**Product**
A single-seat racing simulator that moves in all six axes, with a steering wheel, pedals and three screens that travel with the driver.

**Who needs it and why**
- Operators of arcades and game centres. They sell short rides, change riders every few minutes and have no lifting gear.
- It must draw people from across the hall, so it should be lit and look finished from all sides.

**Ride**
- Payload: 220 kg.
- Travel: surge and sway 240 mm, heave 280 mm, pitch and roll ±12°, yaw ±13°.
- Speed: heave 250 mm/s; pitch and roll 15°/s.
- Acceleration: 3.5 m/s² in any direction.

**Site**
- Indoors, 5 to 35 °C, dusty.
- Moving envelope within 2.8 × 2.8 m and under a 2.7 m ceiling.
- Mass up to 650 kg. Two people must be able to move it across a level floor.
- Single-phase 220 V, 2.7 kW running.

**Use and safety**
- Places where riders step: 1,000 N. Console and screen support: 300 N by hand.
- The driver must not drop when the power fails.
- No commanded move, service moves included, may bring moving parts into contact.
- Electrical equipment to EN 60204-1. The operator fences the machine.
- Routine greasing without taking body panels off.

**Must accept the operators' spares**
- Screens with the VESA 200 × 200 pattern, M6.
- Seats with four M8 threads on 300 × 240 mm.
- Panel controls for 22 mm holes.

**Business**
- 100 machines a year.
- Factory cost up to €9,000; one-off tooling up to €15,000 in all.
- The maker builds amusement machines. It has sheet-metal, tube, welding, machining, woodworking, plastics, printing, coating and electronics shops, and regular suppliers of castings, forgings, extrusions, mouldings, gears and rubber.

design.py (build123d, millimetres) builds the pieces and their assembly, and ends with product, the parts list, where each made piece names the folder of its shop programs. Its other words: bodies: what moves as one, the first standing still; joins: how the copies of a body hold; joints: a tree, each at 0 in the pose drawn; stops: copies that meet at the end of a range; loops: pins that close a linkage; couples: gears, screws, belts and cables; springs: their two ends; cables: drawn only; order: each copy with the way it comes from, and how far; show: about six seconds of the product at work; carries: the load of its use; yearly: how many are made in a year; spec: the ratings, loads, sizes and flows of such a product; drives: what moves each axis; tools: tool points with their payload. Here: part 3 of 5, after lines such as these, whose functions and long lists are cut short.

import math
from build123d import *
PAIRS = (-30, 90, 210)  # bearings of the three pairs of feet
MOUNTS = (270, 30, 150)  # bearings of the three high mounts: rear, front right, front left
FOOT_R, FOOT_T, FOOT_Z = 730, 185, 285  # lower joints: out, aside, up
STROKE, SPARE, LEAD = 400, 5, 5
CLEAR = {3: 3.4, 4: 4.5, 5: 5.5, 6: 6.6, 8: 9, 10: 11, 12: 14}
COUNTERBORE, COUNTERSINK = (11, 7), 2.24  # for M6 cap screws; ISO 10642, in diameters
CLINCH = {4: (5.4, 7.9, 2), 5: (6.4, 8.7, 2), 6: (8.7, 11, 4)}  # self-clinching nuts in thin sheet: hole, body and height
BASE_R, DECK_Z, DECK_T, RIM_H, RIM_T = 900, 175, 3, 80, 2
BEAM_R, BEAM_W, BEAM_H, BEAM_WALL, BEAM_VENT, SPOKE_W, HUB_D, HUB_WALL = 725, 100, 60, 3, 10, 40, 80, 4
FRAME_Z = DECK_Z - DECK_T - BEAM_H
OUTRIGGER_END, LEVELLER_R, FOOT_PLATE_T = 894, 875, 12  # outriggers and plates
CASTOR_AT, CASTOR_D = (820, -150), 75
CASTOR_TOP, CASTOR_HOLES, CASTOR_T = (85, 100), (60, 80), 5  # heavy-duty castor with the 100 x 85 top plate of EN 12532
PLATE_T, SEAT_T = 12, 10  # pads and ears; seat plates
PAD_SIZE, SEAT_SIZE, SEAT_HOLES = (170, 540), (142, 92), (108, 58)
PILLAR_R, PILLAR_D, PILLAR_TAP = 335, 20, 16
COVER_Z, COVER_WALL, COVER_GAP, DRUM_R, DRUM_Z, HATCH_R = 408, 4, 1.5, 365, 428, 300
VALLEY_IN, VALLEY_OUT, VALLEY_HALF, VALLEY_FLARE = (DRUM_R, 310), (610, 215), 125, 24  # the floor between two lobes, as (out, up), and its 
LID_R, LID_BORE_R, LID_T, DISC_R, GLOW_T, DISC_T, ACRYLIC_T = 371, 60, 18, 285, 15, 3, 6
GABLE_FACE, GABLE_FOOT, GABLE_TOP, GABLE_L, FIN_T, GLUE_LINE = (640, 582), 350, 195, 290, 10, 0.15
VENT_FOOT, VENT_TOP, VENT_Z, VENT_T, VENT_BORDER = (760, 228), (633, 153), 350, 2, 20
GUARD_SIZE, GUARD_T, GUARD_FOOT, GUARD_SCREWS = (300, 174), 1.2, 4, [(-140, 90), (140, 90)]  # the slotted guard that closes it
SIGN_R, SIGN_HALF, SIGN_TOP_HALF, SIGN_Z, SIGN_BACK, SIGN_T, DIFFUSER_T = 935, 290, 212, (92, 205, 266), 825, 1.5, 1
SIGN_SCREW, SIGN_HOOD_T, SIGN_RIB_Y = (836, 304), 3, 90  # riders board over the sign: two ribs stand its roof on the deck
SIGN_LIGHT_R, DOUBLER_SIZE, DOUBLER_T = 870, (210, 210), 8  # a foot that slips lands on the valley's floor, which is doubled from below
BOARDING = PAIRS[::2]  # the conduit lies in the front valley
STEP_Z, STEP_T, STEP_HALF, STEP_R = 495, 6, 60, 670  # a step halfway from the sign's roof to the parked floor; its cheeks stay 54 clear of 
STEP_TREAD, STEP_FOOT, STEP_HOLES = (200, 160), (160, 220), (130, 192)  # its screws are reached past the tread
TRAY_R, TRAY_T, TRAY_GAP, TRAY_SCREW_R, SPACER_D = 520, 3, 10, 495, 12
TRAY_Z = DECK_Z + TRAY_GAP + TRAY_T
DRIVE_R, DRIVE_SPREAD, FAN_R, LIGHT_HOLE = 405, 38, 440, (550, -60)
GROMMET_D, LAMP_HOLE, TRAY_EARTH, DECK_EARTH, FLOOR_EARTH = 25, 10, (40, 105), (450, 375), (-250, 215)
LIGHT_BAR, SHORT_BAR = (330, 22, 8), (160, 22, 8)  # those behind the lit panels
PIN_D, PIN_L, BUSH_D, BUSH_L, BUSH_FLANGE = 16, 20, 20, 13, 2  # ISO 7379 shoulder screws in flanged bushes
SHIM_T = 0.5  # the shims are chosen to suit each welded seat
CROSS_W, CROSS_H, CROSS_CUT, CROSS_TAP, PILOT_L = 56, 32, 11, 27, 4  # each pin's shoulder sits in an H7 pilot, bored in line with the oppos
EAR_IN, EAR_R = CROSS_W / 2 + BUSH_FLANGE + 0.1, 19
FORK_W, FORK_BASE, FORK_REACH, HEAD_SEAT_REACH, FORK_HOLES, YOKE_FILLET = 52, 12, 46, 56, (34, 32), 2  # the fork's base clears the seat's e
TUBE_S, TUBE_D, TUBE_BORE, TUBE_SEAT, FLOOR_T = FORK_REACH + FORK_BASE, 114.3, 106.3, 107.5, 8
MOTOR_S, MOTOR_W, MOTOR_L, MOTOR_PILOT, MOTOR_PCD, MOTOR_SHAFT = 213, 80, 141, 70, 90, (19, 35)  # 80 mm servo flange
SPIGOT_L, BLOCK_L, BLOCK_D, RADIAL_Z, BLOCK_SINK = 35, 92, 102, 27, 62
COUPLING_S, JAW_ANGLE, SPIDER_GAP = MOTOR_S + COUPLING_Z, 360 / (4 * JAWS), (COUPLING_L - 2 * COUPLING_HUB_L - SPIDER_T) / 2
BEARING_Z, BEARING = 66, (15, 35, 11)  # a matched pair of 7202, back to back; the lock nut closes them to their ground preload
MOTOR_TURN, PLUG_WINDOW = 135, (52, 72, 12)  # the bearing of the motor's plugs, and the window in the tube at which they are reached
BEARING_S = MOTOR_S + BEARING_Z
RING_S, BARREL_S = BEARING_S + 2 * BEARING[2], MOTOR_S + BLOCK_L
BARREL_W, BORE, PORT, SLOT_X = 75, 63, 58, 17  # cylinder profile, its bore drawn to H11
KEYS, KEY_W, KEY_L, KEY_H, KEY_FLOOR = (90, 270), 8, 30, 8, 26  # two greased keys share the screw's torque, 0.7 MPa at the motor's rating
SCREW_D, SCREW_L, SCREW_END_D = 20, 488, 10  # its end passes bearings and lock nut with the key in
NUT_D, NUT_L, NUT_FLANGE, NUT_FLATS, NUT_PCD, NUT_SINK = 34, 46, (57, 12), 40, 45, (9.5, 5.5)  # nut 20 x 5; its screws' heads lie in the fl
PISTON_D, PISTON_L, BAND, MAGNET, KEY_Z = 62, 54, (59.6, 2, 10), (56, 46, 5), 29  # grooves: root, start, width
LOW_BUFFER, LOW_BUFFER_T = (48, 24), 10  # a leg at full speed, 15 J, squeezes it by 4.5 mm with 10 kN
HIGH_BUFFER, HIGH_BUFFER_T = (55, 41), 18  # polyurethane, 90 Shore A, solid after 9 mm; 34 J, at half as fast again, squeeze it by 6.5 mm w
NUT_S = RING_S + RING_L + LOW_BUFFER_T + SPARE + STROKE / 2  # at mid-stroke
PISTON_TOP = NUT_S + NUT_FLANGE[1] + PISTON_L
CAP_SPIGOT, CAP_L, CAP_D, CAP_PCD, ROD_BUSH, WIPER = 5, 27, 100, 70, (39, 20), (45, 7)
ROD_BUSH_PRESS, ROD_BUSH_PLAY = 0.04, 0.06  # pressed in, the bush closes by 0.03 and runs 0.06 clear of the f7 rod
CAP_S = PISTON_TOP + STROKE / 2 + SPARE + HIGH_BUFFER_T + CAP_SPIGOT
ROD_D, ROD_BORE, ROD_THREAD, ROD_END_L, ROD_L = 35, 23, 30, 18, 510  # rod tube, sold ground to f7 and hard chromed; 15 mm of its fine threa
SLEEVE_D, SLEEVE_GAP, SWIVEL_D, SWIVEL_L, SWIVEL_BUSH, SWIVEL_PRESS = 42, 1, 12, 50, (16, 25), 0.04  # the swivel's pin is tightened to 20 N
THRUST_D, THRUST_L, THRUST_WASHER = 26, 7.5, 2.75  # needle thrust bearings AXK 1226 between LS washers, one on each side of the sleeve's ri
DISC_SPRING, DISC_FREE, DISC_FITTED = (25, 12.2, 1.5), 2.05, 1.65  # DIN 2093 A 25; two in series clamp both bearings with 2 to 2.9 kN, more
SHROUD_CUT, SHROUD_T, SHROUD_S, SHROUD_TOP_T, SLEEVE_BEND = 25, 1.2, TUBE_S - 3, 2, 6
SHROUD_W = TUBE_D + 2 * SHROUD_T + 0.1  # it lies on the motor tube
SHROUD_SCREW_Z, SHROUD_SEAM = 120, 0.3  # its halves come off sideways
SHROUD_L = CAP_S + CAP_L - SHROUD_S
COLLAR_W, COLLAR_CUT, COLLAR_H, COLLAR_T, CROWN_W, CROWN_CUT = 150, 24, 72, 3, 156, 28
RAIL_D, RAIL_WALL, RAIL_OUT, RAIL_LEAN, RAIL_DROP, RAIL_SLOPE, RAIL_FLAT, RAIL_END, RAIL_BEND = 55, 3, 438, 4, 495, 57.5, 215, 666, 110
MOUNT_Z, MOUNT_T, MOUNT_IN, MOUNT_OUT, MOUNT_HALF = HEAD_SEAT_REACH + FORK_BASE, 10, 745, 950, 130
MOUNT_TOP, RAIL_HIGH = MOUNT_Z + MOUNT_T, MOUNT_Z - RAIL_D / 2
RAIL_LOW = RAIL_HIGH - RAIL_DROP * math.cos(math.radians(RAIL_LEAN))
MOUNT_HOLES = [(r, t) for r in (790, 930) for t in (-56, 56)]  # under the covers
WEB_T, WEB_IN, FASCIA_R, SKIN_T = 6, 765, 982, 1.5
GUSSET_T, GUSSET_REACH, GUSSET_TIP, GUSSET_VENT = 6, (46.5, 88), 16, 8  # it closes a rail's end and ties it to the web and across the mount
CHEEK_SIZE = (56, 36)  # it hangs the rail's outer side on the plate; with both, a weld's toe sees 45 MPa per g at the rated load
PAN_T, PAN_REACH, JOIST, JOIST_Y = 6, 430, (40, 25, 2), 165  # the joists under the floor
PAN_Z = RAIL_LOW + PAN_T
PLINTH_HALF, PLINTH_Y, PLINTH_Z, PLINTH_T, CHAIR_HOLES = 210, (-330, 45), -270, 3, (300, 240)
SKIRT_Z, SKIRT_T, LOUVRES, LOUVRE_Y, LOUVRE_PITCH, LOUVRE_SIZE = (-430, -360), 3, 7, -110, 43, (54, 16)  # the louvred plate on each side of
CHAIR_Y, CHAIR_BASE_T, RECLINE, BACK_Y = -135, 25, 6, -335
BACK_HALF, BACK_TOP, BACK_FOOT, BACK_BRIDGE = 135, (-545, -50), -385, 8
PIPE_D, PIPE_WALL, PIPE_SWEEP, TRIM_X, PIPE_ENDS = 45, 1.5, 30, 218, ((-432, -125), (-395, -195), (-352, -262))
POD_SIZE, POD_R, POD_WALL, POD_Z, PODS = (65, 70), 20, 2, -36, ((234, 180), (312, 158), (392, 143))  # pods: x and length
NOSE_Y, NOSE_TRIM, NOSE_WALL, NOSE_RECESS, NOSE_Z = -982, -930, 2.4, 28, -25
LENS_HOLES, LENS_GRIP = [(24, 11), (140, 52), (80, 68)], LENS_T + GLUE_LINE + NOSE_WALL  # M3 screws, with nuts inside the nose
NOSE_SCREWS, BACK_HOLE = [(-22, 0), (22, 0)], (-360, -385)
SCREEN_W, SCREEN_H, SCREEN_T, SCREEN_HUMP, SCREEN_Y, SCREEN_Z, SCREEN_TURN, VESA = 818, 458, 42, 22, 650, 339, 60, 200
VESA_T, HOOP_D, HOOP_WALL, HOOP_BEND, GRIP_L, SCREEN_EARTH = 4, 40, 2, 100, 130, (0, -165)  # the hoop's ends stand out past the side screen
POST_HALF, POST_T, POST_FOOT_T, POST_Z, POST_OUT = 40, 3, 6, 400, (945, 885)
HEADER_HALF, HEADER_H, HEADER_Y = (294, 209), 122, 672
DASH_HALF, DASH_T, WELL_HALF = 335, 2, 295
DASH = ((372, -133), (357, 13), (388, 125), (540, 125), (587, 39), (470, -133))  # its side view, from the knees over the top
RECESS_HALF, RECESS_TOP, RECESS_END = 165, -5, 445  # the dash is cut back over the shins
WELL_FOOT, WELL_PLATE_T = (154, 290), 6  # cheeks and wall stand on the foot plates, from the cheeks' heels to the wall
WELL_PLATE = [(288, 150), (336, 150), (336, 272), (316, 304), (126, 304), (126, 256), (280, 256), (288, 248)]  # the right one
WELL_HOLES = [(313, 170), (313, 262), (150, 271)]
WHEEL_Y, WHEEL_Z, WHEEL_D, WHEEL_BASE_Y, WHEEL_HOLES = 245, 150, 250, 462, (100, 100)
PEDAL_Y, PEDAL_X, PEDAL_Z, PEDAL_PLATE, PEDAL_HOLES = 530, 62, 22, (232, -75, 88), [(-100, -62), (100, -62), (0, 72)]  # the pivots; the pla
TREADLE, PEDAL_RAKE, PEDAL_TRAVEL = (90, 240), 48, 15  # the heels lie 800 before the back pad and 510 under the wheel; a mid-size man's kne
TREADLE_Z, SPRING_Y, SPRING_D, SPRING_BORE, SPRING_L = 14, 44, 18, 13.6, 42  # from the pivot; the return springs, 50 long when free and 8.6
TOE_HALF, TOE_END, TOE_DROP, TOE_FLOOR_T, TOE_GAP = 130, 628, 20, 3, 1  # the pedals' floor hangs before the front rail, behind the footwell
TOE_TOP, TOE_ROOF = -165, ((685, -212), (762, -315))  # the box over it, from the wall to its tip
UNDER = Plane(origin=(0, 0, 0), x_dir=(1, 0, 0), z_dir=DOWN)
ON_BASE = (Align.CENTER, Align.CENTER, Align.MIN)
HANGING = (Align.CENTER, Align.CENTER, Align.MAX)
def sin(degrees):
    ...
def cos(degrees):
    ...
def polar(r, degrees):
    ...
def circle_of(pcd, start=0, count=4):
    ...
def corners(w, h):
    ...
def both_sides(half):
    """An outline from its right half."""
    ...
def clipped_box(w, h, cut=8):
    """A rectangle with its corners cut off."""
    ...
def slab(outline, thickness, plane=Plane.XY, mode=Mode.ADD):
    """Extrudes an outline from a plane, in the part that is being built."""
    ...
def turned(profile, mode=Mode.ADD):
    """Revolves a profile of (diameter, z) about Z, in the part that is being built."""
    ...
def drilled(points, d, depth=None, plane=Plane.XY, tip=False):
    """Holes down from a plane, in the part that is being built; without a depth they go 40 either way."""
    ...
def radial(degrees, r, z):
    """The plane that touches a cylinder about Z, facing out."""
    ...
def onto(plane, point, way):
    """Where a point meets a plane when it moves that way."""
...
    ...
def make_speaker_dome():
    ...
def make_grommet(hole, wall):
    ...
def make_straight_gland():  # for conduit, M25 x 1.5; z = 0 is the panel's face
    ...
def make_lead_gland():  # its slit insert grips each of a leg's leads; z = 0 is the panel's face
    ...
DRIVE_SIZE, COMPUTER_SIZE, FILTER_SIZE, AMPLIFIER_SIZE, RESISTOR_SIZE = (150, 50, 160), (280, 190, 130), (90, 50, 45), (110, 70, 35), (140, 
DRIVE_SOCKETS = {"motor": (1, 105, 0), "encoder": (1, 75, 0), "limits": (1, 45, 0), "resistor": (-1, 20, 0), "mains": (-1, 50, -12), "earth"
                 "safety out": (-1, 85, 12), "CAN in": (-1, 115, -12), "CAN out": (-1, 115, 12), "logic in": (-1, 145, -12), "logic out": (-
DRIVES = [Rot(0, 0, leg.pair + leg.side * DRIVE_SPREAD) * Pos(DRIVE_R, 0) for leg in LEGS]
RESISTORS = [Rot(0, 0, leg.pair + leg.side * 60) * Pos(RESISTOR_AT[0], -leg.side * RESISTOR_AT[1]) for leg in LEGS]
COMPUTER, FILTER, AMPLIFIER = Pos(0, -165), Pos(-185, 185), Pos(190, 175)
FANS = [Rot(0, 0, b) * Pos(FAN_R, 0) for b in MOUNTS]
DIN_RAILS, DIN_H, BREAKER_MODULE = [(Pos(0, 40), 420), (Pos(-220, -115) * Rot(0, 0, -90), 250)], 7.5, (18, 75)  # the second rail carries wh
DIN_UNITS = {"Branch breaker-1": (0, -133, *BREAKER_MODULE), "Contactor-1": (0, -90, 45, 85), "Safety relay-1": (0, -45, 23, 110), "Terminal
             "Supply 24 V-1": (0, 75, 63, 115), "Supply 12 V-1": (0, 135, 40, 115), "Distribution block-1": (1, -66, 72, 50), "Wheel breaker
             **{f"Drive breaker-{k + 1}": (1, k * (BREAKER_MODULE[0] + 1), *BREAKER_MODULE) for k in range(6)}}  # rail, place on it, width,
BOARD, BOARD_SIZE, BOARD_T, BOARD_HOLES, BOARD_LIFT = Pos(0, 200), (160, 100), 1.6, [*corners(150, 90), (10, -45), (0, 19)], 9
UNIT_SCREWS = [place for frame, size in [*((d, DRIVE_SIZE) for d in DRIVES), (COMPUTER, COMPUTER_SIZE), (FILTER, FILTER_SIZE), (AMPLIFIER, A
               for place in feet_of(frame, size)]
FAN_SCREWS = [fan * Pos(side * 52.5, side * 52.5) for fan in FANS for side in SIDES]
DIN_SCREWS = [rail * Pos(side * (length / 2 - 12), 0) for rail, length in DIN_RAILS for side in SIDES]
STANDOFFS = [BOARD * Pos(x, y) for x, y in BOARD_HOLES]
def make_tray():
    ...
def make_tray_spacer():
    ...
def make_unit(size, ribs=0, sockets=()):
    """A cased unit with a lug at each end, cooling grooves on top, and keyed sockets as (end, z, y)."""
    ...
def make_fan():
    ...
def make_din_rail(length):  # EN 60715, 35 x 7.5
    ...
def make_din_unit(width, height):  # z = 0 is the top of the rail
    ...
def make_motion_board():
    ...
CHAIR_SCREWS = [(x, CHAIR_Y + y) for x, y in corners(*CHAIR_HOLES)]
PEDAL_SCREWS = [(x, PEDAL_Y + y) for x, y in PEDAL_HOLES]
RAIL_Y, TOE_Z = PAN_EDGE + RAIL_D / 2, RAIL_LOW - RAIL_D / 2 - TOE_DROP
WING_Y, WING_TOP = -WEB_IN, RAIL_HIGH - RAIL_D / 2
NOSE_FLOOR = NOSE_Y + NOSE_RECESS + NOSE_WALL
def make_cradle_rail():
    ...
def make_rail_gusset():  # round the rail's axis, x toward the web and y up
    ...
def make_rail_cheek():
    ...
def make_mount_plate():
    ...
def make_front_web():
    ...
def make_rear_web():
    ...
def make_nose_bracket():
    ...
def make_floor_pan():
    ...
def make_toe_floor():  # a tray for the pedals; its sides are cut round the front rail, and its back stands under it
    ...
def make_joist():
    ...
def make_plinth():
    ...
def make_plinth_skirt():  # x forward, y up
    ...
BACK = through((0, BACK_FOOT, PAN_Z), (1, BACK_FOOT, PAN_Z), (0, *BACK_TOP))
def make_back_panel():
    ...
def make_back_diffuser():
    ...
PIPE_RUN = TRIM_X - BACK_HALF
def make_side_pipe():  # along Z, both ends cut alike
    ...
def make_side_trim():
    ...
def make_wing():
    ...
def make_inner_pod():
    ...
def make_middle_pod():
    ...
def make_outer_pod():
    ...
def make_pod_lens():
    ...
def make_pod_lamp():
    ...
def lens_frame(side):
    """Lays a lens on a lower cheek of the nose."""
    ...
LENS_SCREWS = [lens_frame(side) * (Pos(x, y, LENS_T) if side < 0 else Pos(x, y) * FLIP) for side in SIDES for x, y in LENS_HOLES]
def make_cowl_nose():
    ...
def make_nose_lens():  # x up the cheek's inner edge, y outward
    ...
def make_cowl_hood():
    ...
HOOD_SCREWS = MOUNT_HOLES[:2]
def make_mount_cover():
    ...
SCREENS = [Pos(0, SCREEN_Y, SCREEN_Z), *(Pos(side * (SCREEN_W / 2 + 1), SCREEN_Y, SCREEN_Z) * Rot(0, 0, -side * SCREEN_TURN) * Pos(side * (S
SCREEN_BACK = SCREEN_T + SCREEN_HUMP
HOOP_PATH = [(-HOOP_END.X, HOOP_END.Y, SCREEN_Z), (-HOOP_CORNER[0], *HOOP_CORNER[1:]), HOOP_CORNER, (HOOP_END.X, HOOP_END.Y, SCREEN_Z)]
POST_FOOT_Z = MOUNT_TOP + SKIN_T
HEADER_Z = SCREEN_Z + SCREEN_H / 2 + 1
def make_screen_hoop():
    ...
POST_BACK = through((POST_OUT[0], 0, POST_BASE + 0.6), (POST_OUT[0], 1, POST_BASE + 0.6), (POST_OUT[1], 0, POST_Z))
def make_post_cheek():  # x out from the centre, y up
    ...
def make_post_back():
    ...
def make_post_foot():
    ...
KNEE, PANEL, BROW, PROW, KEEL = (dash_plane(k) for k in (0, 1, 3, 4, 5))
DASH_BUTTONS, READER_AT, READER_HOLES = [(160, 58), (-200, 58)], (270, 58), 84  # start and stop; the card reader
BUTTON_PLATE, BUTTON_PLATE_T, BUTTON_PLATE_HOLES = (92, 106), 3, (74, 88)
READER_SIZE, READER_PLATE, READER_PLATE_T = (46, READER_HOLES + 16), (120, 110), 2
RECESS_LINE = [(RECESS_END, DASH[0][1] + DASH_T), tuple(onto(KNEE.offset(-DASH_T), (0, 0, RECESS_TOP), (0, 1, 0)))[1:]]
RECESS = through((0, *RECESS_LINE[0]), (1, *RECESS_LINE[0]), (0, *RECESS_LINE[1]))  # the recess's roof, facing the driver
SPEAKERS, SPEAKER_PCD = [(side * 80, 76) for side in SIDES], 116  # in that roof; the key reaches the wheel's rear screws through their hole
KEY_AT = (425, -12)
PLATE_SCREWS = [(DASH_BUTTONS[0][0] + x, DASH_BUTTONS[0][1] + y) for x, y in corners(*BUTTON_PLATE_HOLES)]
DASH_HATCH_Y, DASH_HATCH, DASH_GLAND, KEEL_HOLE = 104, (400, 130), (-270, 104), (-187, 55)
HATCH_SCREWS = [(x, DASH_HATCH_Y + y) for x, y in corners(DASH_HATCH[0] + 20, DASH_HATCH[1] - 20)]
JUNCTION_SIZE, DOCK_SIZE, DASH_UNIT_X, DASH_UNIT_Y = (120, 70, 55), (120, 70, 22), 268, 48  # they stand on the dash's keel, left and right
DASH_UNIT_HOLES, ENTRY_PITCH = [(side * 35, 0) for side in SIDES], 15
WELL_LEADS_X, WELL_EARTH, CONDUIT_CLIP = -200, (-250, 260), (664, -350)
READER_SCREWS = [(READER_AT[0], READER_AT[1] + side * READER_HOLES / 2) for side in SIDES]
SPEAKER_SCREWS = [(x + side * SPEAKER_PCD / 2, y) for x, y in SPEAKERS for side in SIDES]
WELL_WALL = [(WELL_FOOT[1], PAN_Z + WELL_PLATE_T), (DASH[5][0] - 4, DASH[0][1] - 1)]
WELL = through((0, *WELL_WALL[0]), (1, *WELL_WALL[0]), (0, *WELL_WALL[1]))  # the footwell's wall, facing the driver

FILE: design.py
def make_knee_recess():
    corner = onto(KNEE.offset(-DASH_T), (0, *RECESS_LINE[0]), (0, 1, 0))
    roof = [(x, *RECESS_LINE[end]) for x, end in ((-RECESS_HALF, 0), (RECESS_HALF, 0), (RECESS_HALF, 1), (-RECESS_HALF, 1))]
    with BuildPart() as recess:
        add(folded(DASH_T, roof, *[[(x, *RECESS_LINE[0]), (x, *RECESS_LINE[1]), (x, corner.Y, corner.Z)] for x in (-RECESS_HALF, RECESS_HALF)]))
        drilled(SPEAKERS, 96, 4, RECESS)
        drilled(SPEAKER_SCREWS, CLINCH[4][0], 4, RECESS)
    return recess.part


def make_dash_hatch():
    outline = [(x, DASH_HATCH_Y + y) for x, y in clipped_box(DASH_HATCH[0] + 40, DASH_HATCH[1] + 30)]
    return flat_piece(outline, DASH_T, (HATCH_SCREWS, CLEAR[4]))


def make_button_plate():
    return flat_piece(clipped_box(*BUTTON_PLATE, 3), BUTTON_PLATE_T, ([(0, 0)], 30), (corners(*BUTTON_PLATE_HOLES), CLEAR[4]))


def make_reader_plate():
    with BuildPart() as plate:
        slab(clipped_box(*READER_PLATE, 2), READER_PLATE_T)
        slab(clipped_box(READER_SIZE[0] + 1, READER_SIZE[1] + 1, 4), READER_PLATE_T, mode=Mode.SUBTRACT)
    return plate.part


def entries(size):
    """Where leads enter the top of a unit in the dash, in three rows."""
    count = size[0] // ENTRY_PITCH
    return [((k - (count - 1) / 2) * ENTRY_PITCH, row * ENTRY_PITCH, size[2]) for row in (-1, 0, 1) for k in range(count)]


def make_dash_unit(size):
    with BuildPart() as unit:
        slab(clipped_box(*size[:2], 4), size[2])
        with Locations(*entries(size)):
            Cylinder(6, 3, align=ON_BASE)
        drilled(DASH_UNIT_HOLES, 4, 8, UNDER)
    return unit.part


def make_dash_side():
    return flat_piece(DASH, DASH_T, ([KEY_AT], 22.5))


def on_wall(x, z):
    return onto(WELL, (x, 0, z), (0, 1, 0))


def make_footwell():
    top, foot = DASH[0][1], PAN_Z + WELL_PLATE_T
    wall = [(WELL_HALF, *WELL_WALL[0]), (-WELL_HALF, *WELL_WALL[0]), (-WELL_HALF, *WELL_WALL[1]), (WELL_HALF, *WELL_WALL[1])]
    sides = [[low, high, (side * WELL_HALF, DASH[0][0] + 6, top), (side * WELL_HALF, WELL_FOOT[0], foot)]
             for side, low, high in ((1, wall[0], wall[3]), (-1, wall[1], wall[2]))]
    with BuildPart() as well:
        add(folded(DASH_T, wall, *sides))
        half, high = TOE_HALF - 2 * DASH_T, WELL.to_local_coords(on_wall(0, TOE_TOP - 2 * DASH_T)).Y
        slab(both_sides([(half, -1), (half, high)]), DASH_T, WELL, Mode.SUBTRACT)
        drilled([WELL_EARTH], CLINCH[4][0], 4, WELL.offset(DASH_T + 1))
    return well.part


def toe_outline():
    """The toe box's side view: it reaches over the front rail and down beside the toe floor."""
    over, before = RAIL_LOW + RAIL_D / 2 + 2 * TOE_GAP, RAIL_Y + RAIL_D / 2 + 2 * TOE_GAP
    return [tuple(on_wall(0, TOE_TOP))[1:], *TOE_ROOF, (TOE_END + TOE_FLOOR_T, TOE_Z), (before, TOE_Z), (before, over), tuple(on_wall(0, over))[1:]]


def make_toe_box():  # roof, front and left side
    side, right = toe_outline(), TOE_HALF - DASH_T
    roof, front = ([(-TOE_HALF, *a), (right, *a), (right, *b), (-TOE_HALF, *b)] for a, b in (side[:2], side[1:3]))
    with BuildPart() as box:
        add(folded(DASH_T, roof, [(-TOE_HALF, *p) for p in side], front))
        drilled([CONDUIT_CLIP], CLINCH[4][0], 4, Plane.YZ.offset(DASH_T + 1 - TOE_HALF))
    return box.part


def make_toe_cheek():  # the box is too deep for the brake to fold both its sides: the right one is welded on
    return flat_piece(toe_outline(), DASH_T)


def make_well_foot():  # turned over, it serves on the left
    return flat_piece(WELL_PLATE, WELL_PLATE_T, (WELL_HOLES, CLEAR[6]))


def make_card_reader():
    with BuildPart() as reader:
        slab(clipped_box(*READER_SIZE, 4), 4)
        slab(clipped_box(38, 66, 4), 10)
        turned([(14, 8), (24, 8), (24, 10), (14, 10)], Mode.SUBTRACT)
        drilled([(0, side * READER_HOLES / 2) for side in SIDES], CLEAR[4])
    return reader.part


def make_side_fitting(keyway):  # for a 22 mm panel hole
    with BuildPart() as fitting:
        turned([(0, -24), (18, -24), (18, -14), (22, -14), (22, 0), (27, 0), (24, 4), (0, 4)] if keyway else [(0, -14), (22, -14), (22, 0), (27, 0), (24, 2), (0, 2)])
        if keyway:
            with Locations((0, 0, 4)):
                Box(2, 10, 8, mode=Mode.SUBTRACT)
    return fitting.part


def make_speaker():
    with BuildPart() as speaker:
        turned([(0, -46), (60, -46), (60, -28), (94, -4), (94, 0), (SPEAKER_PCD + 12, 0), (SPEAKER_PCD + 12, 3), (102, 3), (92, 9), (0, 11)])
        drilled(circle_of(SPEAKER_PCD, count=2), CLEAR[4])
    return speaker.part


def make_wheel_base():  # z = 0 is the dash's top
    axis = Plane.XZ.offset(WHEEL_BASE_Y - WHEEL_Y - 70).shift_origin((0, WHEEL_Y + 70 - WHEEL_BASE_Y, WHEEL_Z - DASH[2][1]))
    with BuildPart() as base:
        slab(both_sides([(68, 0), (68, 55), (55, 70)]), 144, Plane.XZ.offset(-72))
        with BuildSketch(axis):
            Circle(24)
        extrude(amount=-90)
        drilled([(0, 0)], 30.1, 50, axis)
        drilled(corners(*WHEEL_HOLES), 6, 14, Plane.XY.offset(14))
    return base.part


def make_steering_wheel():  # +Z toward the driver
    with BuildPart() as wheel:
        Torus(WHEEL_D / 2 - 14, 14)
        turned([(0, -119.9), (30, -119.9), (30, -60), (56, -55), (70, -12), (84, -8), (84, 8), (60, 14), (0, 14)])
        slab(both_sides([(14, -108), (24, -48), (60, -22), (109, -12), (109, 20), (45, 32)]), 8, Plane.XY.offset(-4))
        for side in SIDES:  # shift paddles and buttons
            slab([(side * 20, -12), (side * 88, -35), (side * 96, 45), (side * 20, 16)], 4, Plane.XY.offset(-34))
            with Locations(*[(side * x, y, 4) for x, y in ((58, 14), (76, 8), (58, -6))]):
                Cylinder(5, 4, align=ON_BASE)
    return wheel.part


SPRING_TOP, LEVER_TIP = 4 + SPRING_L - PEDAL_Z, 72  # the lever's seat for the spring, from the pivot


def swung(degrees, *points):
    """Points (y, z) of a pedal, turned up about its pivot."""
    return [(y * cos(degrees) - z * sin(degrees), y * sin(degrees) + z * cos(degrees)) for y, z in points]


def make_pedal_base():  # z = 0 is the floor, under the pivots
    width, back, front = PEDAL_PLATE
    stops = [swung(PEDAL_RAKE, (-20, TREADLE_Z), (-14, TREADLE_Z)), swung(-PEDAL_TRAVEL, (LEVER_TIP - 7, SPRING_TOP), (LEVER_TIP, SPRING_TOP))]
    with BuildPart() as base:
        slab([(x, y + (back + front) / 2) for x, y in clipped_box(width, front - back, 5)], 4)
        for x in (-PEDAL_X, PEDAL_X):
            slab([(-14, 4), (26, 4), (8, PEDAL_Z + 8), (-7, PEDAL_Z + 8)], 44, Plane.YZ.offset(x - 22))
            slab([(-30, 8), (30, 8), (30, PEDAL_Z + 10), (-30, PEDAL_Z + 10)], 20.4, Plane.YZ.offset(x - 10.2), Mode.SUBTRACT)
            for stop in stops:
                slab([*((y, 4) for y, _ in stop), *((y, PEDAL_Z + z) for y, z in stop[::-1])], 44, Plane.YZ.offset(x - 22))
            with Locations((x, 0, PEDAL_Z)):
                Cylinder(5, 30, rotation=(0, 90, 0))
            with Locations((x, SPRING_Y, 4)):
                Cylinder(SPRING_BORE / 2 - 0.5, 5, align=ON_BASE)
        drilled(PEDAL_HOLES, CLEAR[6])
    return base.part


def make_pedal():  # a treadle with a heel rest, round its pivot
    tread, heel = Plane(Rot(PEDAL_RAKE, 0, 0)).offset(TREADLE_Z), -30
    with BuildPart() as pedal:
        slab([(x, y + TREADLE[1] / 2 + heel) for x, y in clipped_box(*TREADLE, 12)], 5, tread)
        slab(both_sides([(30, heel), (30, heel + 5)]), 25, tread)
        slab([(-9, -6), (6, -9), (SPRING_Y - 16, SPRING_TOP), (LEVER_TIP, SPRING_TOP), *swung(PEDAL_RAKE, (110, TREADLE_Z), (-8, TREADLE_Z))], 20, Plane.YZ.offset(-10))
        with Locations((0, SPRING_Y, SPRING_TOP)):
            Cylinder(SPRING_BORE / 2 - 0.5, 5, align=HANGING)
        drilled([(0, 0)], 10.1, plane=Plane.YZ)
    return pedal.part


# ======== Bucket seat: a black shell behind the plane of the back, white upholstery before it
CHAIR_BACK = Pos(0, BACK_Y, 0) * Rot(RECLINE, 0, 0)
SHELL_ROWS = [(-255, 158, 12), (-120, 166, 28), (0, 168, 34), (110, 165, 34), (200, 158, 30), (270, 144, 26), (325, 122, 21), (360, 92, 15), (380, 50, 8)]  # z, half width, depth
PAD_ROWS = [(-175, 176, 55, 20), (-110, 212, 125, 20), (-35, 222, 150, 22), (40, 214, 112, 25), (120, 212, 85, 30), (195, 218, 100, 38), (255, 196, 92, 48),
            (295, 146, 66, 52), (335, 116, 52, 48), (362, 88, 36, 34), (380, 48, 14, 13)]  # z, half width, depth of the wings and of the middle
CUSHION_ROWS = [(-308, 180, 55, 34), (-240, 198, 80, 34), (-160, 214, 118, 36), (-85, 224, 152, 44), (-20, 224, 146, 54), (22, 216, 112, 56), (42, 196, 66, 46)]  # y, half width, height of the wings and of the middle
BELT_Y, BELT_LINE = -160, [(45, 36.5), (88, 42), (120, 58), (165, 109)]
CHAIR_WINDOW = [(11, 246), (72, 228), (82, 244), (60, 312), (13, 322)]
BEZEL_W, BEZEL_T, SHELL_LIP = 12, 5, [(172, -120), (176, 110), (170, 192)]  # the rims round the windows; the shell's flange below the shoulders


def bolstered(half, wing, middle):
    """A section with a flat side on y = 0 and a bolster at each end."""
    right = [(half * 0.8, 0), (half * 0.96, wing * 0.45), (half * 0.95, wing * 0.93), (half * 0.78, wing * 0.9 + middle * 0.1), (half * 0.5, wing * 0.15 + middle * 0.85), (0, middle)]
    return Wire([Edge.make_spline([Vector(*p) for p in both_sides(right)], parameters=list(range(11))), Edge.make_line((-half * 0.8, 0), (half * 0.8, 0))])


def chair_windows(rim=0):
    with BuildSketch(Plane.XZ, mode=Mode.PRIVATE) as windows:
        Polygon(*CHAIR_WINDOW, align=None)
        fillet(windows.vertices(), 8)
        if rim:
            offset(amount=rim)
        mirror(about=Plane.YZ)
    return windows.sketch


def make_chair_shell():
    arcs = [Wire([Edge.make_three_point_arc((-w, 0, z), (0, -d, z), (w, 0, z)), Edge.make_line((w, 0, z), (-w, 0, z))]) for z, w, d in SHELL_ROWS]
    windows, rims = chair_windows(), chair_windows(BEZEL_W)
    with BuildPart() as bezels:
        loft([Face(arc).moved(Pos(0, -BEZEL_T)) for arc in arcs])
        extrude(rims, amount=100, both=True, mode=Mode.INTERSECT)
    with BuildPart() as shell:
        loft([Face(arc) for arc in arcs])
        add(bezels.part)
        slab(both_sides(SHELL_LIP), 8, Plane.XZ)
        extrude(windows, amount=100, both=True, mode=Mode.SUBTRACT)
        split(bisect_by=Plane(CHAIR_BACK.inverse() * Pos(0, 0, PLINTH_Z + CHAIR_BASE_T)))
    return shell.part


def make_chair_pad():
    windows = chair_windows()
    with BuildPart() as pad:
        loft([Face(bolstered(*row)).moved(Pos(0, 0, z)) for z, *row in PAD_ROWS])
        extrude(windows, amount=150, both=True, mode=Mode.SUBTRACT)
    return pad.part


def make_chair_cushion():
    with BuildPart() as cushion:
        loft([Face(bolstered(*row)).moved(Pos(0, y, 0) * Rot(90, 0, 0)) for y, *row in CUSHION_ROWS])
    return cushion.part


def make_chair_belt():  # buckled and lying on the cushion
    with BuildPart() as belt:
        slab(both_sides([*BELT_LINE, *((x, z + 3) for x, z in BELT_LINE[::-1])]), 48, Plane.XZ.offset(-BELT_Y))
        slab(both_sides([(36, BELT_LINE[0][1]), (36, BELT_LINE[0][1] + 12), (30, BELT_LINE[0][1] + 18)]), 56, Plane.XZ.offset(-BELT_Y - 4))
    return belt.part


def make_chair_base():
    with BuildPart() as base:
        slab([(x, y + CHAIR_Y - 8) for x, y in clipped_box(400, 366, 25)], CHAIR_BASE_T)
        drilled(CHAIR_SCREWS, 8, 20, Plane.XY.offset(20))
    return base.part


# ======== Assembly
def turn(bearing):
    return Rot(0, 0, bearing)


def up(z):
    return Pos(0, 0, z)


def side_plane(x):
    """Stands a flat piece upright, its x forward and its underside at x."""
    return Plane.YZ.offset(x).location


def pin_frames(leg):
    """Four pins a joint, each facing out from its cross: two in the seat, two in the fork."""
    return [cross * radial(angle, 0, 0).location for cross in (leg.foot_cross, leg.head_cross) for angle in (0, 180, 90, 270)]


def pin_seat(k):
    """How far the k-th bush of a leg sits from its cross's middle; the welded ears leave room for a shim."""
    return EAR_IN + SHIM_T * (k < 2)


def pipe_frame(side, y, z):
    along = Vector(side * cos(PIPE_SWEEP), sin(PIPE_SWEEP), 0)
    return Plane(Vector(side * TRIM_X, y, z) - along * PIPE_RUN / 2 / cos(PIPE_SWEEP), x_dir=(-side * sin(PIPE_SWEEP), cos(PIPE_SWEEP), 0), z_dir=along).location


STAND = Rot(90, 0, 0)  # stands a flat piece upright, its thickness toward -Y
RAIL_ENDS = [(turn(b) * Pos(RAIL_OUT, side * RAIL_END, RAIL_HIGH), side) for b in PAIRS for side in SIDES]
FRONT_MOUNTS = [COCKPIT * turn(b) for b in MOUNTS[1:]]
SLEEVE_S, LID_Z = PISTON_TOP + ROD_L, DRUM_Z + ACRYLIC_T
RIB_FACES = [up(SLEEVE_S + RIB_TOP), up(SLEEVE_S + SLEEVE_STEP) * FLIP]
SWITCH_S = [NUT_S + NUT_FLANGE[1] + MAGNET[1] + end * STROKE / 2 - 11 for end in SIDES]
POD_ENDS = [Pos(side * x, WING_Y - length, POD_Z) * STAND for side in SIDES for x, length in PODS]
EARTH_POINTS = [Pos(*TRAY_EARTH, TRAY_Z), COCKPIT * Pos(*FLOOR_EARTH, PAN_Z), Pos(*DECK_EARTH, DECK_Z) * turn(220), COCKPIT * spot(WELL, *WELL_EARTH, DASH_T) * turn(70),
                COCKPIT * SCREENS[0] * Pos(SCREEN_EARTH[0], SCREEN_BACK + VESA_T, SCREEN_EARTH[1]) * Rot(-90, 0, 0) * turn(90)]  # tray, floor, deck, console, screen frame
HOOP_ENDS = [Plane(HOOP_PATH[end], z_dir=Vector(HOOP_PATH[end]) - HOOP_PATH[near]).location for end, near in ((0, 1), (3, 2))]
DASH_SIDES = [side_plane(-DASH_HALF), side_plane(DASH_HALF - DASH_T)]
BASE_FITTINGS = [*(spot(BUTTON_FACE, *p) for p in BUTTONS), spot(SPEAKER_FACE, *SPEAKER_AT), spot(INLET_FACE, *INLET_AT), spot(INLET_FACE, *SWITCH_AT)]
BREAKER, GUARDS = spot(INLET_FACE, *BREAKER_AT), [turn(b) * LOBE.location for b in MOUNTS]
DASH_FITTINGS = [*(spot(PANEL, *p) for p in DASH_BUTTONS), DASH_SIDES[0] * Pos(*KEY_AT) * FLIP, DASH_SIDES[1] * Pos(*KEY_AT, DASH_T)]
DASH_SCREWS = [*((spot(PANEL, *p), 4) for p in READER_SCREWS), *((spot(PANEL, *p), BUTTON_PLATE_T) for p in PLATE_SCREWS), *((spot(RECESS, *p), 3) for p in SPEAKER_SCREWS)]  # each with the flange that it holds
GLANDS, LEAD_GLANDS = [CONDUIT_FACE.location, COCKPIT * spot(PROW, *DASH_GLAND)], [spot(plane, *p) for plane, p in LEAD_HOLES]
JUNCTION, DOCK = (spot(KEEL, side * DASH_UNIT_X, DASH_UNIT_Y, -DASH_T) * FLIP for side in SIDES)
CABLE_CLIPS = [spot(WELL, WELL_LEADS_X, y, DASH_T) for y in (80, 200)]
CLIP_X, CLIP_LOOP_Y = polar(*LEAD_NOTCH)
LEAD_CLIP_LOOP, CONDUIT_CLIP_LOOP = (CLIP_LOOP_Y - CLIP_Y, -CLIP_X - FORK_W / 2), (26, 16)
TOE_SIDE = Plane((-TOE_HALF, *CONDUIT_CLIP), x_dir=(0, 1, 0), z_dir=(-1, 0, 0)).location
CONSOLE_NUTS = [*(spot(PROW, *p, -DASH_T) * FLIP for p in HATCH_SCREWS), TOE_SIDE * up(-DASH_T) * FLIP, spot(WELL, *WELL_EARTH) * FLIP]
SPRING_SEATS = [Pos(side * PEDAL_X, PEDAL_Y + SPRING_Y, TOE_Z + 4) for side in SIDES]
BACK_GROMMET = Pos(BACK_HALF, *BACK_HOLE) * Rot(0, 90, 0)
SIGN_LIGHTS = [turn(b) * Pos(SIGN_LIGHT_R, 0, DECK_Z) * turn(90) for b in PAIRS]
DOUBLERS = [spot(valley_planes(b)[0], math.dist(VALLEY_IN, VALLEY_OUT) / 2 - 4, VALLEY_HALF, COVER_WALL + GLUE_LINE) for b in PAIRS]
LID_LIGHT, HEADER_LIGHT = up(LID_Z) * FLIP, Pos(0, SCREEN_Y + SCREEN_BACK - SKIN_T, HEADER_Z + HEADER_H / 2) * STAND
BACK_LIGHT = spot(BACK, BACK_HALF - SKIN_T, 290, -25) * Rot(0, -90, 0) * turn(90)


def copies(piece, places):
    return [place * piece for place in places]


def in_cockpit(piece, places=(Pos(),)):
    return [COCKPIT * place * piece for place in places]


def on_barrels(piece, *places):
    return [leg.barrel * place * piece for leg in LEGS for place in places]


def on_rods(piece, *places):
    return [leg.rod * place * piece for leg in LEGS for place in places]


def on_shrouds(piece, *places):
    return [leg.shroud * place * piece for leg in LEGS for place in places]


def din_frame(name):
    rail, x, _, _ = DIN_UNITS[name]
    return DIN_RAILS[rail][0] * Pos(x, 0, TRAY_Z + DIN_H)


def din_unit(name):
    return din_frame(name) * make_din_unit(*DIN_UNITS[name][2:])


def at(points, z, facing=Pos()):
    return [Pos(x, y, z) * facing for x, y in points]


if __name__ == "__main__":
    bush, mushroom, panel_nut, m8x16_locking = make_joint_bush(), make_button(40, 26, 45), make_nut(22, 27, 5), make_flange_screw(8, 16)
    m4x6, m4x8, m6x12, light_bar = make_button_screw(4, 6), make_button_screw(4, 8), make_button_screw(6, 12), make_light_bar(*LIGHT_BAR)
    assembly = Compound(children=[
        *copies(make_deck(), [up(DECK_Z - DECK_T)]),  # Deck
        *copies(make_clinch_nut(5), at(DECK_NUTS, DECK_Z - DECK_T, FLIP)),  # Deck nut
        *copies(make_clinch_nut(4), at([DECK_EARTH], DECK_Z - DECK_T, FLIP)),  # Earth nut
        *copies(make_ring_beam(), [turn(b) * Pos(BEAM_R, 0, FRAME_Z + BEAM_H / 2) for b in SIXTHS]),  # Ring beam
        *copies(make_hub(), [up(FRAME_Z)]),  # Hub
        *copies(make_spoke(), [turn(b - 90) * Pos(0, HUB_D / 2 + SPOKE_L / 2, FRAME_Z + BEAM_H / 2) for b in PAIRS]),  # Spoke
        *copies(make_outrigger(), [turn(b - 90) * Pos(0, OUTRIGGER_END - OUTRIGGER_L / 2, FRAME_Z + BEAM_H / 2) for b in SIXTHS]),  # Outrigger
        *copies(make_castor_plate(), [turn(b) * Pos(LEVELLER_R, 0, CASTOR_H) for b in PAIRS]),  # Castor plate
        *copies(make_foot_plate(), [turn(b) * Pos(LEVELLER_R, 0, CASTOR_H) for b in MOUNTS]),  # Foot plate
        *copies(make_rim(), [turn(b) * up(DECK_Z - RIM_H) for b in MOUNTS]),  # Rim
        *copies(make_joint_pad(), [turn(b) * Pos(FOOT_R, 0, DECK_Z) for b in PAIRS]),  # Joint pad
        *copies(make_pillar(), [turn(b) * Pos(PILLAR_R, 0, DECK_Z) for b in SIXTHS]),  # Pillar
        *copies(make_rim_light(), [turn(b) * up(DECK_Z - RIM_H) for b in MOUNTS]),  # Rim light
        *copies(make_levelling_foot(), [turn(b) * Pos(LEVELLER_R, 0) for b in SIXTHS]),  # Levelling foot
        *copies(make_foot_sole(), [turn(b) * Pos(LEVELLER_R, 0) for b in SIXTHS]),  # Foot sole
        *copies(make_nut(12, 18, 10.8), [turn(b) * Pos(LEVELLER_R, 0, CASTOR_H - 10.8) for b in SIXTHS]),  # Foot nut
        *copies(make_castor_fork(), [turn(b) * Pos(*CASTOR_AT, CASTOR_H) for b in PAIRS]),  # Castor fork
        *copies(make_castor_wheel(), [turn(b) * Pos(CASTOR_AT[0] + CASTOR_TRAIL, CASTOR_AT[1], CASTOR_D / 2 + 2) * STAND for b in PAIRS]),  # Castor wheel
        *copies(make_button_screw(8, 16), at(around(PAIRS, CASTOR_SCREWS), CASTOR_H - CASTOR_T, FLIP)),  # Castor screw
        *copies(make_tray_spacer(), at(TRAY_SCREWS, DECK_Z)),  # Tray spacer
        *copies(make_tray(), [up(TRAY_Z - TRAY_T)]),  # Tray
        *copies(make_button_screw(5, 20), at(TRAY_SCREWS, TRAY_Z)),  # Tray screw
        *copies(make_unit(DRIVE_SIZE, 9, DRIVE_SOCKETS.values()), [up(TRAY_Z) * d for d in DRIVES]),  # Servo drive
        *copies(make_unit(COMPUTER_SIZE, 14, [(end, z, 0) for end in SIDES for z in (40, 90)]), [up(TRAY_Z) * COMPUTER]),  # Computer
        *copies(make_unit(FILTER_SIZE, 0, [(end, 25, 0) for end in SIDES]), [up(TRAY_Z) * FILTER]),  # Mains filter
        *copies(make_unit(AMPLIFIER_SIZE, 7, [(end, 20, 0) for end in SIDES]), [up(TRAY_Z) * AMPLIFIER]),  # Amplifier
        *copies(make_unit(RESISTOR_SIZE, 10, [(-1, 13, 0)]), [up(TRAY_Z) * r for r in RESISTORS]),  # Braking resistor

        *copies(m4x6, [up(TRAY_Z + 2) * p for p in UNIT_SCREWS]),  # Unit screw
        *copies(make_fan(), [up(TRAY_Z) * f for f in FANS]),  # Fan
        *copies(make_cap_screw(4, 30), [up(TRAY_Z + 25) * p for p in FAN_SCREWS]),  # Fan screw
        *copies(make_din_rail(DIN_RAILS[0][1]), [up(TRAY_Z) * DIN_RAILS[0][0]]),  # DIN rail
        *copies(make_din_rail(DIN_RAILS[1][1]), [up(TRAY_Z) * DIN_RAILS[1][0]]),  # Breaker rail
        *copies(m4x6, [up(TRAY_Z + 1) * p for p in DIN_SCREWS]),  # Rail screw
        din_unit("Branch breaker-1"),  # Branch breaker-1
        din_unit("Contactor-1"),  # Contactor-1
        din_unit("Safety relay-1"),  # Safety relay-1
        din_unit("Terminal block-1"),  # Terminal block-1
        din_unit("Supply 24 V-1"),  # Supply 24 V-1
        din_unit("Supply 12 V-1"),  # Supply 12 V-1
        din_unit("Distribution block-1"),  # Distribution block-1
        din_unit("Wheel breaker-1"),  # Wheel breaker-1
        *copies(make_din_unit(*BREAKER_MODULE), [din_frame(f"Drive breaker-{k + 1}") for k in range(6)]),  # Drive breaker
        *copies(ring(4.2, 3, BOARD_LIFT + TRAY_T), [up(TRAY_Z - TRAY_T) * p for p in STANDOFFS]),  # Standoff
        *copies(make_motion_board(), [up(TRAY_Z + BOARD_LIFT) * BOARD]),  # Motion board
        *copies(make_cap_screw(3, 6), [up(TRAY_Z + BOARD_LIFT + BOARD_T) * p for p in STANDOFFS]),  # Board screw
        *copies(make_base_cover(), [Pos()]),  # Base cover
        *copies(make_valley_doubler(), DOUBLERS),  # Valley doubler
        *copies(mushroom, [BASE_FITTINGS[0], COCKPIT * DASH_FITTINGS[1]]),  # Stop button
        *copies(make_button(24, 16, 35), [BASE_FITTINGS[1], COCKPIT * DASH_FITTINGS[0]]),  # Start button
        *copies(make_button(20, 16, 35), [BASE_FITTINGS[2]]),  # Reset button
        *copies(make_speaker_dome(), [BASE_FITTINGS[3]]),  # Speaker dome
        *copies(make_button(30, 30, 25), [BASE_FITTINGS[4]]),  # Mains inlet
        *copies(make_main_switch(), [BASE_FITTINGS[5]]),  # Main switch
        *copies(make_breaker(), [BREAKER]),  # Breaker
        *copies(make_button_screw(4, 10), [BREAKER * p for p in at(BREAKER_SCREWS, -COVER_WALL, FLIP)]),  # Breaker screw
        *copies(panel_nut, [*(p * up(-COVER_WALL) * FLIP for p in BASE_FITTINGS), *(COCKPIT * p * up(-DASH_T) * FLIP for p in DASH_FITTINGS)]),  # Panel nut
        *copies(make_insert(), [guard * p for guard in GUARDS for p in at(GUARD_SCREWS, 0)]),  # Guard insert
        *copies(make_service_guard(), GUARDS),  # Service guard
        *copies(m4x6, [guard * p for guard in GUARDS for p in at(GUARD_SCREWS, GUARD_T)]),  # Guard screw
        *copies(make_lead_gland(), LEAD_GLANDS),  # Lead gland
        *copies(make_grommet(GROMMET_D, DECK_T), at(around(PAIRS, [LIGHT_HOLE]), DECK_Z)),  # Deck grommet
        *copies(make_straight_gland(), GLANDS),  # Straight gland
        *copies(make_nut(25, 32, 6), [gland * up(-wall) * FLIP for gland, wall in zip([*GLANDS, *LEAD_GLANDS], (COVER_WALL, DASH_T, *[COVER_WALL] * 6))]),  # Gland nut
        *copies(light_bar, [*SIGN_LIGHTS, LID_LIGHT, COCKPIT * HEADER_LIGHT]),  # Panel light
        *copies(make_gable(), [turn(b) * GABLE.location for b in MOUNTS]),  # Gable
        *copies(make_cover_fin(), [turn(b) * Pos(0, side * 40 + FIN_T / 2) * STAND for b in MOUNTS for side in SIDES]),  # Cover fin
        *copies(make_light_ring(), [up(DRUM_Z)]),  # Light ring
        *copies(make_lid(), [up(LID_Z)]),  # Lid
        *copies(make_glow_ring(), [up(LID_Z + LID_T)]),  # Glow ring
        *copies(make_lid_disc(), [up(LID_Z + LID_T + GLOW_T)]),  # Lid disc
        *copies(make_lid_rib(), [turn(185) * Pos(215 - 27 * k, 20, LID_Z + LID_T + GLOW_T + DISC_T) * turn(-80) * STAND for k in range(5)]),  # Lid rib
        *copies(make_button_screw(6, 40), at(PILLARS, LID_Z + LID_T)),  # Lid screw
        *copies(make_vent_hood(), [turn(b) for b in MOUNTS]),  # Vent hood
        *copies(make_clinch_nut(4), [turn(b) * spot(VENT, *p, -VENT_T) * FLIP for b in MOUNTS for p in PANEL_SCREWS]),  # Vent nut
        *copies(make_vent_panel(), [turn(b) * VENT.location for b in MOUNTS]),  # Vent panel
        *copies(make_vent_frame(), [turn(b) * spot(VENT, 0, 0, 1) for b in MOUNTS]),  # Vent frame
        *copies(m4x8, [turn(b) * spot(VENT, *p, 4) for b in MOUNTS for p in PANEL_SCREWS]),  # Vent screw
        *copies(make_sign_face(), [turn(b) for b in PAIRS]),  # Sign face
        *copies(make_sign_hood(), [turn(b) for b in PAIRS]),  # Sign hood
        *copies(make_sign_rib(), [turn(b) * Pos(0, side * SIGN_RIB_Y + SIGN_HOOD_T / 2) * STAND for b in PAIRS for side in SIDES]),  # Sign rib
        *copies(make_sign_diffuser(), [turn(b) * up(SIGN_Z[0] + 16) for b in PAIRS]),  # Sign diffuser
        *copies(make_step_foot(), [turn(b) * Pos(FOOT_R, 0, DECK_Z + PLATE_T) for b in BOARDING]),  # Step foot
        *copies(make_step_cheek(), [turn(b) * Pos(0, y) * STAND for b in BOARDING for y in (STEP_T - STEP_HALF, STEP_HALF)]),  # Step cheek
        *copies(make_step_tread(), [turn(b) * Pos(STEP_R, 0, STEP_Z - STEP_T) for b in BOARDING]),  # Step tread
        *copies(make_button_screw(8, 16), [turn(b) * Pos(FOOT_R + x, y, DECK_Z + PLATE_T + STEP_T) for b in BOARDING for x, y in corners(*STEP_HOLES)]),  # Step screw
        *copies(make_button_screw(5, 10), [*at(VENT_SCREWS, DECK_Z + VENT_T), *at(SIGN_SCREWS, DECK_Z + SIGN_HOOD_T)]),  # Deck screw

        *copies(make_seat_plate(), [leg.seat * up(DECK_Z + PLATE_T) for leg in LEGS]),  # Seat plate
        *copies(make_seat_ear(), [leg.seat * radial(angle, pin_seat(0), FOOT_Z).location for leg in LEGS for angle in (0, 180)]),  # Seat ear
        *copies(make_cap_screw(10, 20), [leg.seat * p for leg in LEGS for p in at(corners(*SEAT_HOLES), DECK_Z + PLATE_T + SEAT_T)]),  # Seat screw
        *copies(make_cross(), [cross for leg in LEGS for cross in (leg.foot_cross, leg.head_cross)]),  # Cross
        *copies(bush, [pin * up(pin_seat(k)) for leg in LEGS for k, pin in enumerate(pin_frames(leg))]),  # Joint bush
        *copies(ring(22, PIN_D, SHIM_T), [pin * up(CROSS_W / 2) for leg in LEGS for pin in pin_frames(leg)[:2]]),  # Shim
        *copies(make_shoulder_screw(PIN_D, PIN_L), [pin * up(CROSS_W / 2 - PILOT_L) for leg in LEGS for pin in pin_frames(leg)]),  # Joint pin
        *copies(make_fork(), [fork for leg in LEGS for fork in (leg.barrel, leg.fork * FLIP)]),  # Fork
        *copies(make_head_seat(), [leg.head_seat for leg in LEGS]),  # Head seat
        *on_barrels(make_motor_floor(), up(TUBE_S)),  # Motor floor
        *on_barrels(make_motor_tube(), up(TUBE_S) * turn(MOTOR_TURN)),  # Motor tube
        *on_barrels(ring(NOTCH_W - 0.2, LEAD_BUNDLE, FLOOR_T + 4), Pos(*polar(*LEAD_NOTCH), TUBE_S)),  # Lead sleeve
        *on_barrels(make_p_clip(LEAD_BUNDLE, *LEAD_CLIP_LOOP), CLIP_FACE.location),  # Lead clip
        *on_barrels(m4x8, spot(CLIP_FACE, 0, 0, 2)),  # Clip screw
        *on_barrels(make_button_screw(8, 20), *at(corners(*FORK_HOLES), TUBE_S + FLOOR_T)),  # Fork screw
        *on_barrels(m6x12, *[radial(angle, TUBE_D / 2, MOTOR_S + RADIAL_Z).location for angle in (0, 90, 180, 270)]),  # Tube screw
        *on_barrels(make_motor_case(), up(MOTOR_S) * turn(MOTOR_TURN)),  # Motor case
        *on_barrels(make_motor_shaft(), up(MOTOR_S)),  # Motor shaft
        *on_barrels(make_cap_screw(6, 20), *at(circle_of(MOTOR_PCD), MOTOR_S - 8, FLIP)),  # Motor screw
        *on_barrels(make_coupling(), up(COUPLING_S)),  # Coupling
        *on_barrels(make_coupling_spider(), up(COUPLING_S)),  # Coupling spider
        *on_barrels(make_coupling_hub(), up(COUPLING_S)),  # Coupling hub
        *on_barrels(make_bearing_block(), up(MOTOR_S)),  # Bearing block
        *on_barrels(make_bearing_inner(), up(BEARING_S), up(BEARING_S + BEARING[2])),  # Bearing inner ring
        *on_barrels(make_bearing_outer(), up(BEARING_S), up(BEARING_S + BEARING[2])),  # Bearing outer ring
        *on_barrels(make_lock_nut(), up(BEARING_S - 8)),  # Lock nut
        *on_barrels(make_bearing_ring(), up(RING_S)),  # Bearing ring
        *on_barrels(make_ball_screw(), up(RING_S)),  # Ball screw
        *on_barrels(make_tip_guide(), up(RING_S + SCREW_L - TIP_SPIGOT[1])),  # Tip guide
        *on_barrels(make_button_screw(5, 16), up(RING_S + SCREW_L - TIP_SPIGOT[1] + TIP_L)),  # Tip screw
        *on_rods(make_ball_nut(), up(NUT_S)),  # Ball nut
        *on_rods(make_cap_screw(5, 16), *at(NUT_HOLES, NUT_S + NUT_SINK[1], FLIP)),  # Nut screw
        *on_rods(make_low_buffer(), up(NUT_S - LOW_BUFFER_T)),  # Low buffer
        *on_rods(make_grease_nipple(), up(NUT_S) * NUT_PORT.location),  # Grease nipple
        *on_rods(make_piston(), up(PISTON_TOP - PISTON_L)),  # Piston
        *on_rods(make_piston_key(), *[radial(angle, KEY_FLOOR, PISTON_TOP - PISTON_L + KEY_Z).location for angle in KEYS]),  # Piston key
        *on_rods(ring(BORE - 0.3, BAND[0], BAND[2]), up(PISTON_TOP - PISTON_L + BAND[1])),  # Wear band
        *on_rods(ring(PISTON_D, MAGNET[0], MAGNET[2]), up(PISTON_TOP - PISTON_L + MAGNET[1])),  # Magnet band
        *on_rods(make_rod(), up(PISTON_TOP)),  # Rod
        *on_rods(make_swivel_sleeve(), up(SLEEVE_S)),  # Swivel sleeve
        *on_rods(ring(SWIVEL_BUSH[0] + SWIVEL_PRESS, SWIVEL_D + SWIVEL_PRESS, SWIVEL_BUSH[1]), up(SLEEVE_S + SWIVEL_BUSH_Z)),  # Swivel bush
        *on_rods(ring(THRUST_D, SWIVEL_D + 0.05, THRUST_L - THRUST_WASHER), *RIB_FACES),  # Thrust race
        *on_rods(ring(THRUST_D, SWIVEL_D + 0.05, THRUST_WASHER), *[face * up(THRUST_L - THRUST_WASHER) for face in RIB_FACES]),  # Thrust washer
        *on_rods(make_disc_spring(), *[RIB_FACES[1] * up(THRUST_L + DISC_FITTED) * facing for facing in (FLIP, Pos())]),  # Disc spring
        *copies(make_shoulder_screw(SWIVEL_D, SWIVEL_L), [leg.fork * up(-TUBE_S) * FLIP for leg in LEGS]),  # Swivel pin
        *on_barrels(make_barrel(), up(BARREL_S)),  # Barrel
        *on_barrels(make_cap_screw(6, 45), *at(corners(PORT, PORT), MOTOR_S + BLOCK_SINK, FLIP)),  # Barrel screw
        *on_barrels(make_cap_screw(6, 35), *at(corners(PORT, PORT), CAP_S + CAP_L - COUNTERBORE[1])),  # Cap screw
        *on_barrels(make_breather(), up(BARREL_S) * BREATHER_FACE.location),  # Breather
        *on_barrels(make_limit_switch(), *[Pos(SLOT_X, BARREL_W / 2 - 3.5, s) for s in SWITCH_S]),  # Limit switch
        *on_barrels(make_light_bar(12, 400, 4), radial(270, BARREL_W / 2, BARREL_S + 250).location),  # Leg light
        *on_barrels(make_front_cap(), up(CAP_S)),  # Front cap
        *on_barrels(ring(ROD_BUSH[0] + ROD_BUSH_PRESS, ROD_D + ROD_BUSH_PLAY, ROD_BUSH[1]), up(CAP_S + ROD_BUSH_Z)),  # Rod bush
        *on_barrels(make_wiper(), up(CAP_S + CAP_L - WIPER[1])),  # Wiper
        *on_barrels(make_high_buffer(), up(CAP_S - CAP_SPIGOT - HIGH_BUFFER_T)),  # High buffer
        *on_shrouds(make_shroud_half(), turn(0), turn(180)),  # Shroud half
        *on_shrouds(make_shroud_top(), up(SHROUD_L), up(SHROUD_L) * turn(180)),  # Shroud top
        *on_shrouds(m4x6, *[radial(angle, SHROUD_W / 2, SHROUD_SCREW_Z).location for angle in (90, 270)]),  # Shroud screw
        *on_shrouds(make_shroud_plug(), GREASE_FACE.location, turn(180) * GREASE_FACE.location),  # Shroud plug
        *on_shrouds(make_shroud_crown(), up(SHROUD_L + SHROUD_TOP_T)),  # Shroud crown
        *on_barrels(make_button_screw(5, 16), *at(circle_of(CAP_PCD), CAP_S + CAP_L + SHROUD_TOP_T + ACRYLIC_T)),  # Crown screw
        *on_shrouds(make_shroud_fin(), *[turn(angle) * Pos(SHROUD_W / 2, ACRYLIC_T / 2) * STAND for angle in (0, 90, 180, 270)]),  # Shroud fin
        *on_shrouds(make_collar_ring(), *[turn(angle) * up(z) for angle in (0, 180) for z in (0, ACRYLIC_T + COLLAR_H)]),  # Collar ring
        *on_shrouds(make_collar_half(), up(ACRYLIC_T), up(ACRYLIC_T) * turn(180)),  # Collar half

        *in_cockpit(make_floor_pan(), [up(RAIL_LOW)]),  # Floor pan
        *in_cockpit(make_cradle_rail(), [turn(b) * Pos(RAIL_OUT, 0, RAIL_HIGH) * Rot(0, RAIL_LEAN, 0) for b in PAIRS]),  # Cradle rail
        *in_cockpit(make_rail_gusset(), [end * Pos(0, -GUSSET_T if side < 0 else 0) * turn(180) * STAND for end, side in RAIL_ENDS]),  # Rail gusset
        *in_cockpit(make_rail_cheek(), [end * Pos(RAIL_D / 2, -side * CHEEK_SIZE[0] / 2, RAIL_D / 2) * side_plane(0) for end, side in RAIL_ENDS]),  # Rail cheek
        *in_cockpit(make_toe_floor()),  # Toe floor
        *in_cockpit(make_clinch_nut(6), at(PEDAL_SCREWS, TOE_Z - TOE_FLOOR_T, FLIP)),  # Pedal nut
        *in_cockpit(make_joist(), [turn(b) * Pos(JOIST_Y, 0, RAIL_LOW - JOIST[1] / 2) for b in MOUNTS]),  # Joist
        *in_cockpit(make_mount_plate(), [turn(b) * up(MOUNT_Z) for b in MOUNTS]),  # Mount plate
        *in_cockpit(make_front_web(), [turn(b) * Pos(0, WEB_T / 2) * STAND for b in MOUNTS[1:]]),  # Front web
        *in_cockpit(make_rear_web(), [turn(MOUNTS[0]) * Pos(0, WEB_T / 2) * STAND]),  # Rear web
        *in_cockpit(make_nose_bracket(), [Pos(0, NOSE_FLOOR + WEB_T, NOSE_Z) * STAND]),  # Nose bracket
        *in_cockpit(make_sunk_screw(8, 20), [turn(leg.pair + leg.side * 60) * head_seat(leg.side) * p for leg in LEGS for p in at(corners(*FORK_HOLES), MOUNT_TOP)]),  # Head screw
        *in_cockpit(make_plinth()),  # Plinth
        *in_cockpit(light_bar, [radial(90 - 90 * side, PLINTH_HALF, -335).location * Pos(side * -125, 0) for side in SIDES]),  # Plinth light
        *in_cockpit(make_plinth_skirt(), [side_plane(-PLINTH_HALF - SKIRT_T), side_plane(PLINTH_HALF)]),  # Plinth skirt
        *in_cockpit(make_back_panel()),  # Back panel
        *in_cockpit(make_back_diffuser(), [spot(BACK, 0, 0, -SKIN_T - 3)]),  # Back diffuser
        *in_cockpit(make_light_bar(*SHORT_BAR), [BACK_LIGHT]),  # Back light
        *in_cockpit(make_side_pipe(), [pipe_frame(side, *end) for side in SIDES for end in PIPE_ENDS]),  # Side pipe
        *in_cockpit(make_side_trim(), [side_plane(-TRIM_X - 5), side_plane(TRIM_X)]),  # Side trim
        *in_cockpit(make_wing()),  # Wing
        *in_cockpit(make_inner_pod(), [Pos(side * PODS[0][0], WING_Y - PODS[0][1] / 2, POD_Z) for side in SIDES]),  # Inner pod
        *in_cockpit(make_middle_pod(), [Pos(side * PODS[1][0], WING_Y - PODS[1][1] / 2, POD_Z) for side in SIDES]),  # Middle pod
        *in_cockpit(make_outer_pod(), [Pos(side * PODS[2][0], WING_Y - PODS[2][1] / 2, POD_Z) for side in SIDES]),  # Outer pod
        *in_cockpit(make_pod_lens(), [end * up(-12) for end in POD_ENDS]),  # Pod lens
        *in_cockpit(make_pod_lamp(), [end * up(-12) for end in POD_ENDS]),  # Pod lamp
        *in_cockpit(make_cowl_nose()),  # Cowl nose
        *in_cockpit(make_nose_lens(), [lens_frame(side) for side in SIDES]),  # Nose lens
        *in_cockpit(make_button_screw(3, 10), LENS_SCREWS),  # Lens screw
        *in_cockpit(make_nut(3, 5.5, 2.4), [screw * up(-LENS_GRIP) * FLIP for screw in LENS_SCREWS]),  # Lens nut
        *in_cockpit(m4x8, [Pos(x, NOSE_FLOOR - NOSE_WALL, NOSE_Z + z) * STAND for x, z in NOSE_SCREWS]),  # Nose screw
        *in_cockpit(make_cowl_hood()),  # Cowl hood
        *in_cockpit(make_button_screw(8, 10), [turn(MOUNTS[0]) * p for p in at(HOOD_SCREWS, POST_FOOT_Z)]),  # Hood screw
        *copies(make_mount_cover(), FRONT_MOUNTS),  # Mount cover
        *copies(make_post_foot(), [mount * up(POST_FOOT_Z) for mount in FRONT_MOUNTS]),  # Post foot
        *copies(make_post_cheek(), [mount * Pos(0, y) * STAND for mount in FRONT_MOUNTS for y in (POST_T - POST_HALF, POST_HALF)]),  # Post cheek
        *copies(make_post_back(), [mount * spot(POST_BACK, 0, 0, -POST_T) for mount in FRONT_MOUNTS]),  # Post back
        *copies(m8x16_locking, [mount * p for mount in FRONT_MOUNTS for p in at(MOUNT_HOLES, POST_FOOT_Z + POST_FOOT_T)]),  # Post screw
        *in_cockpit(make_screen_hoop()),  # Screen hoop
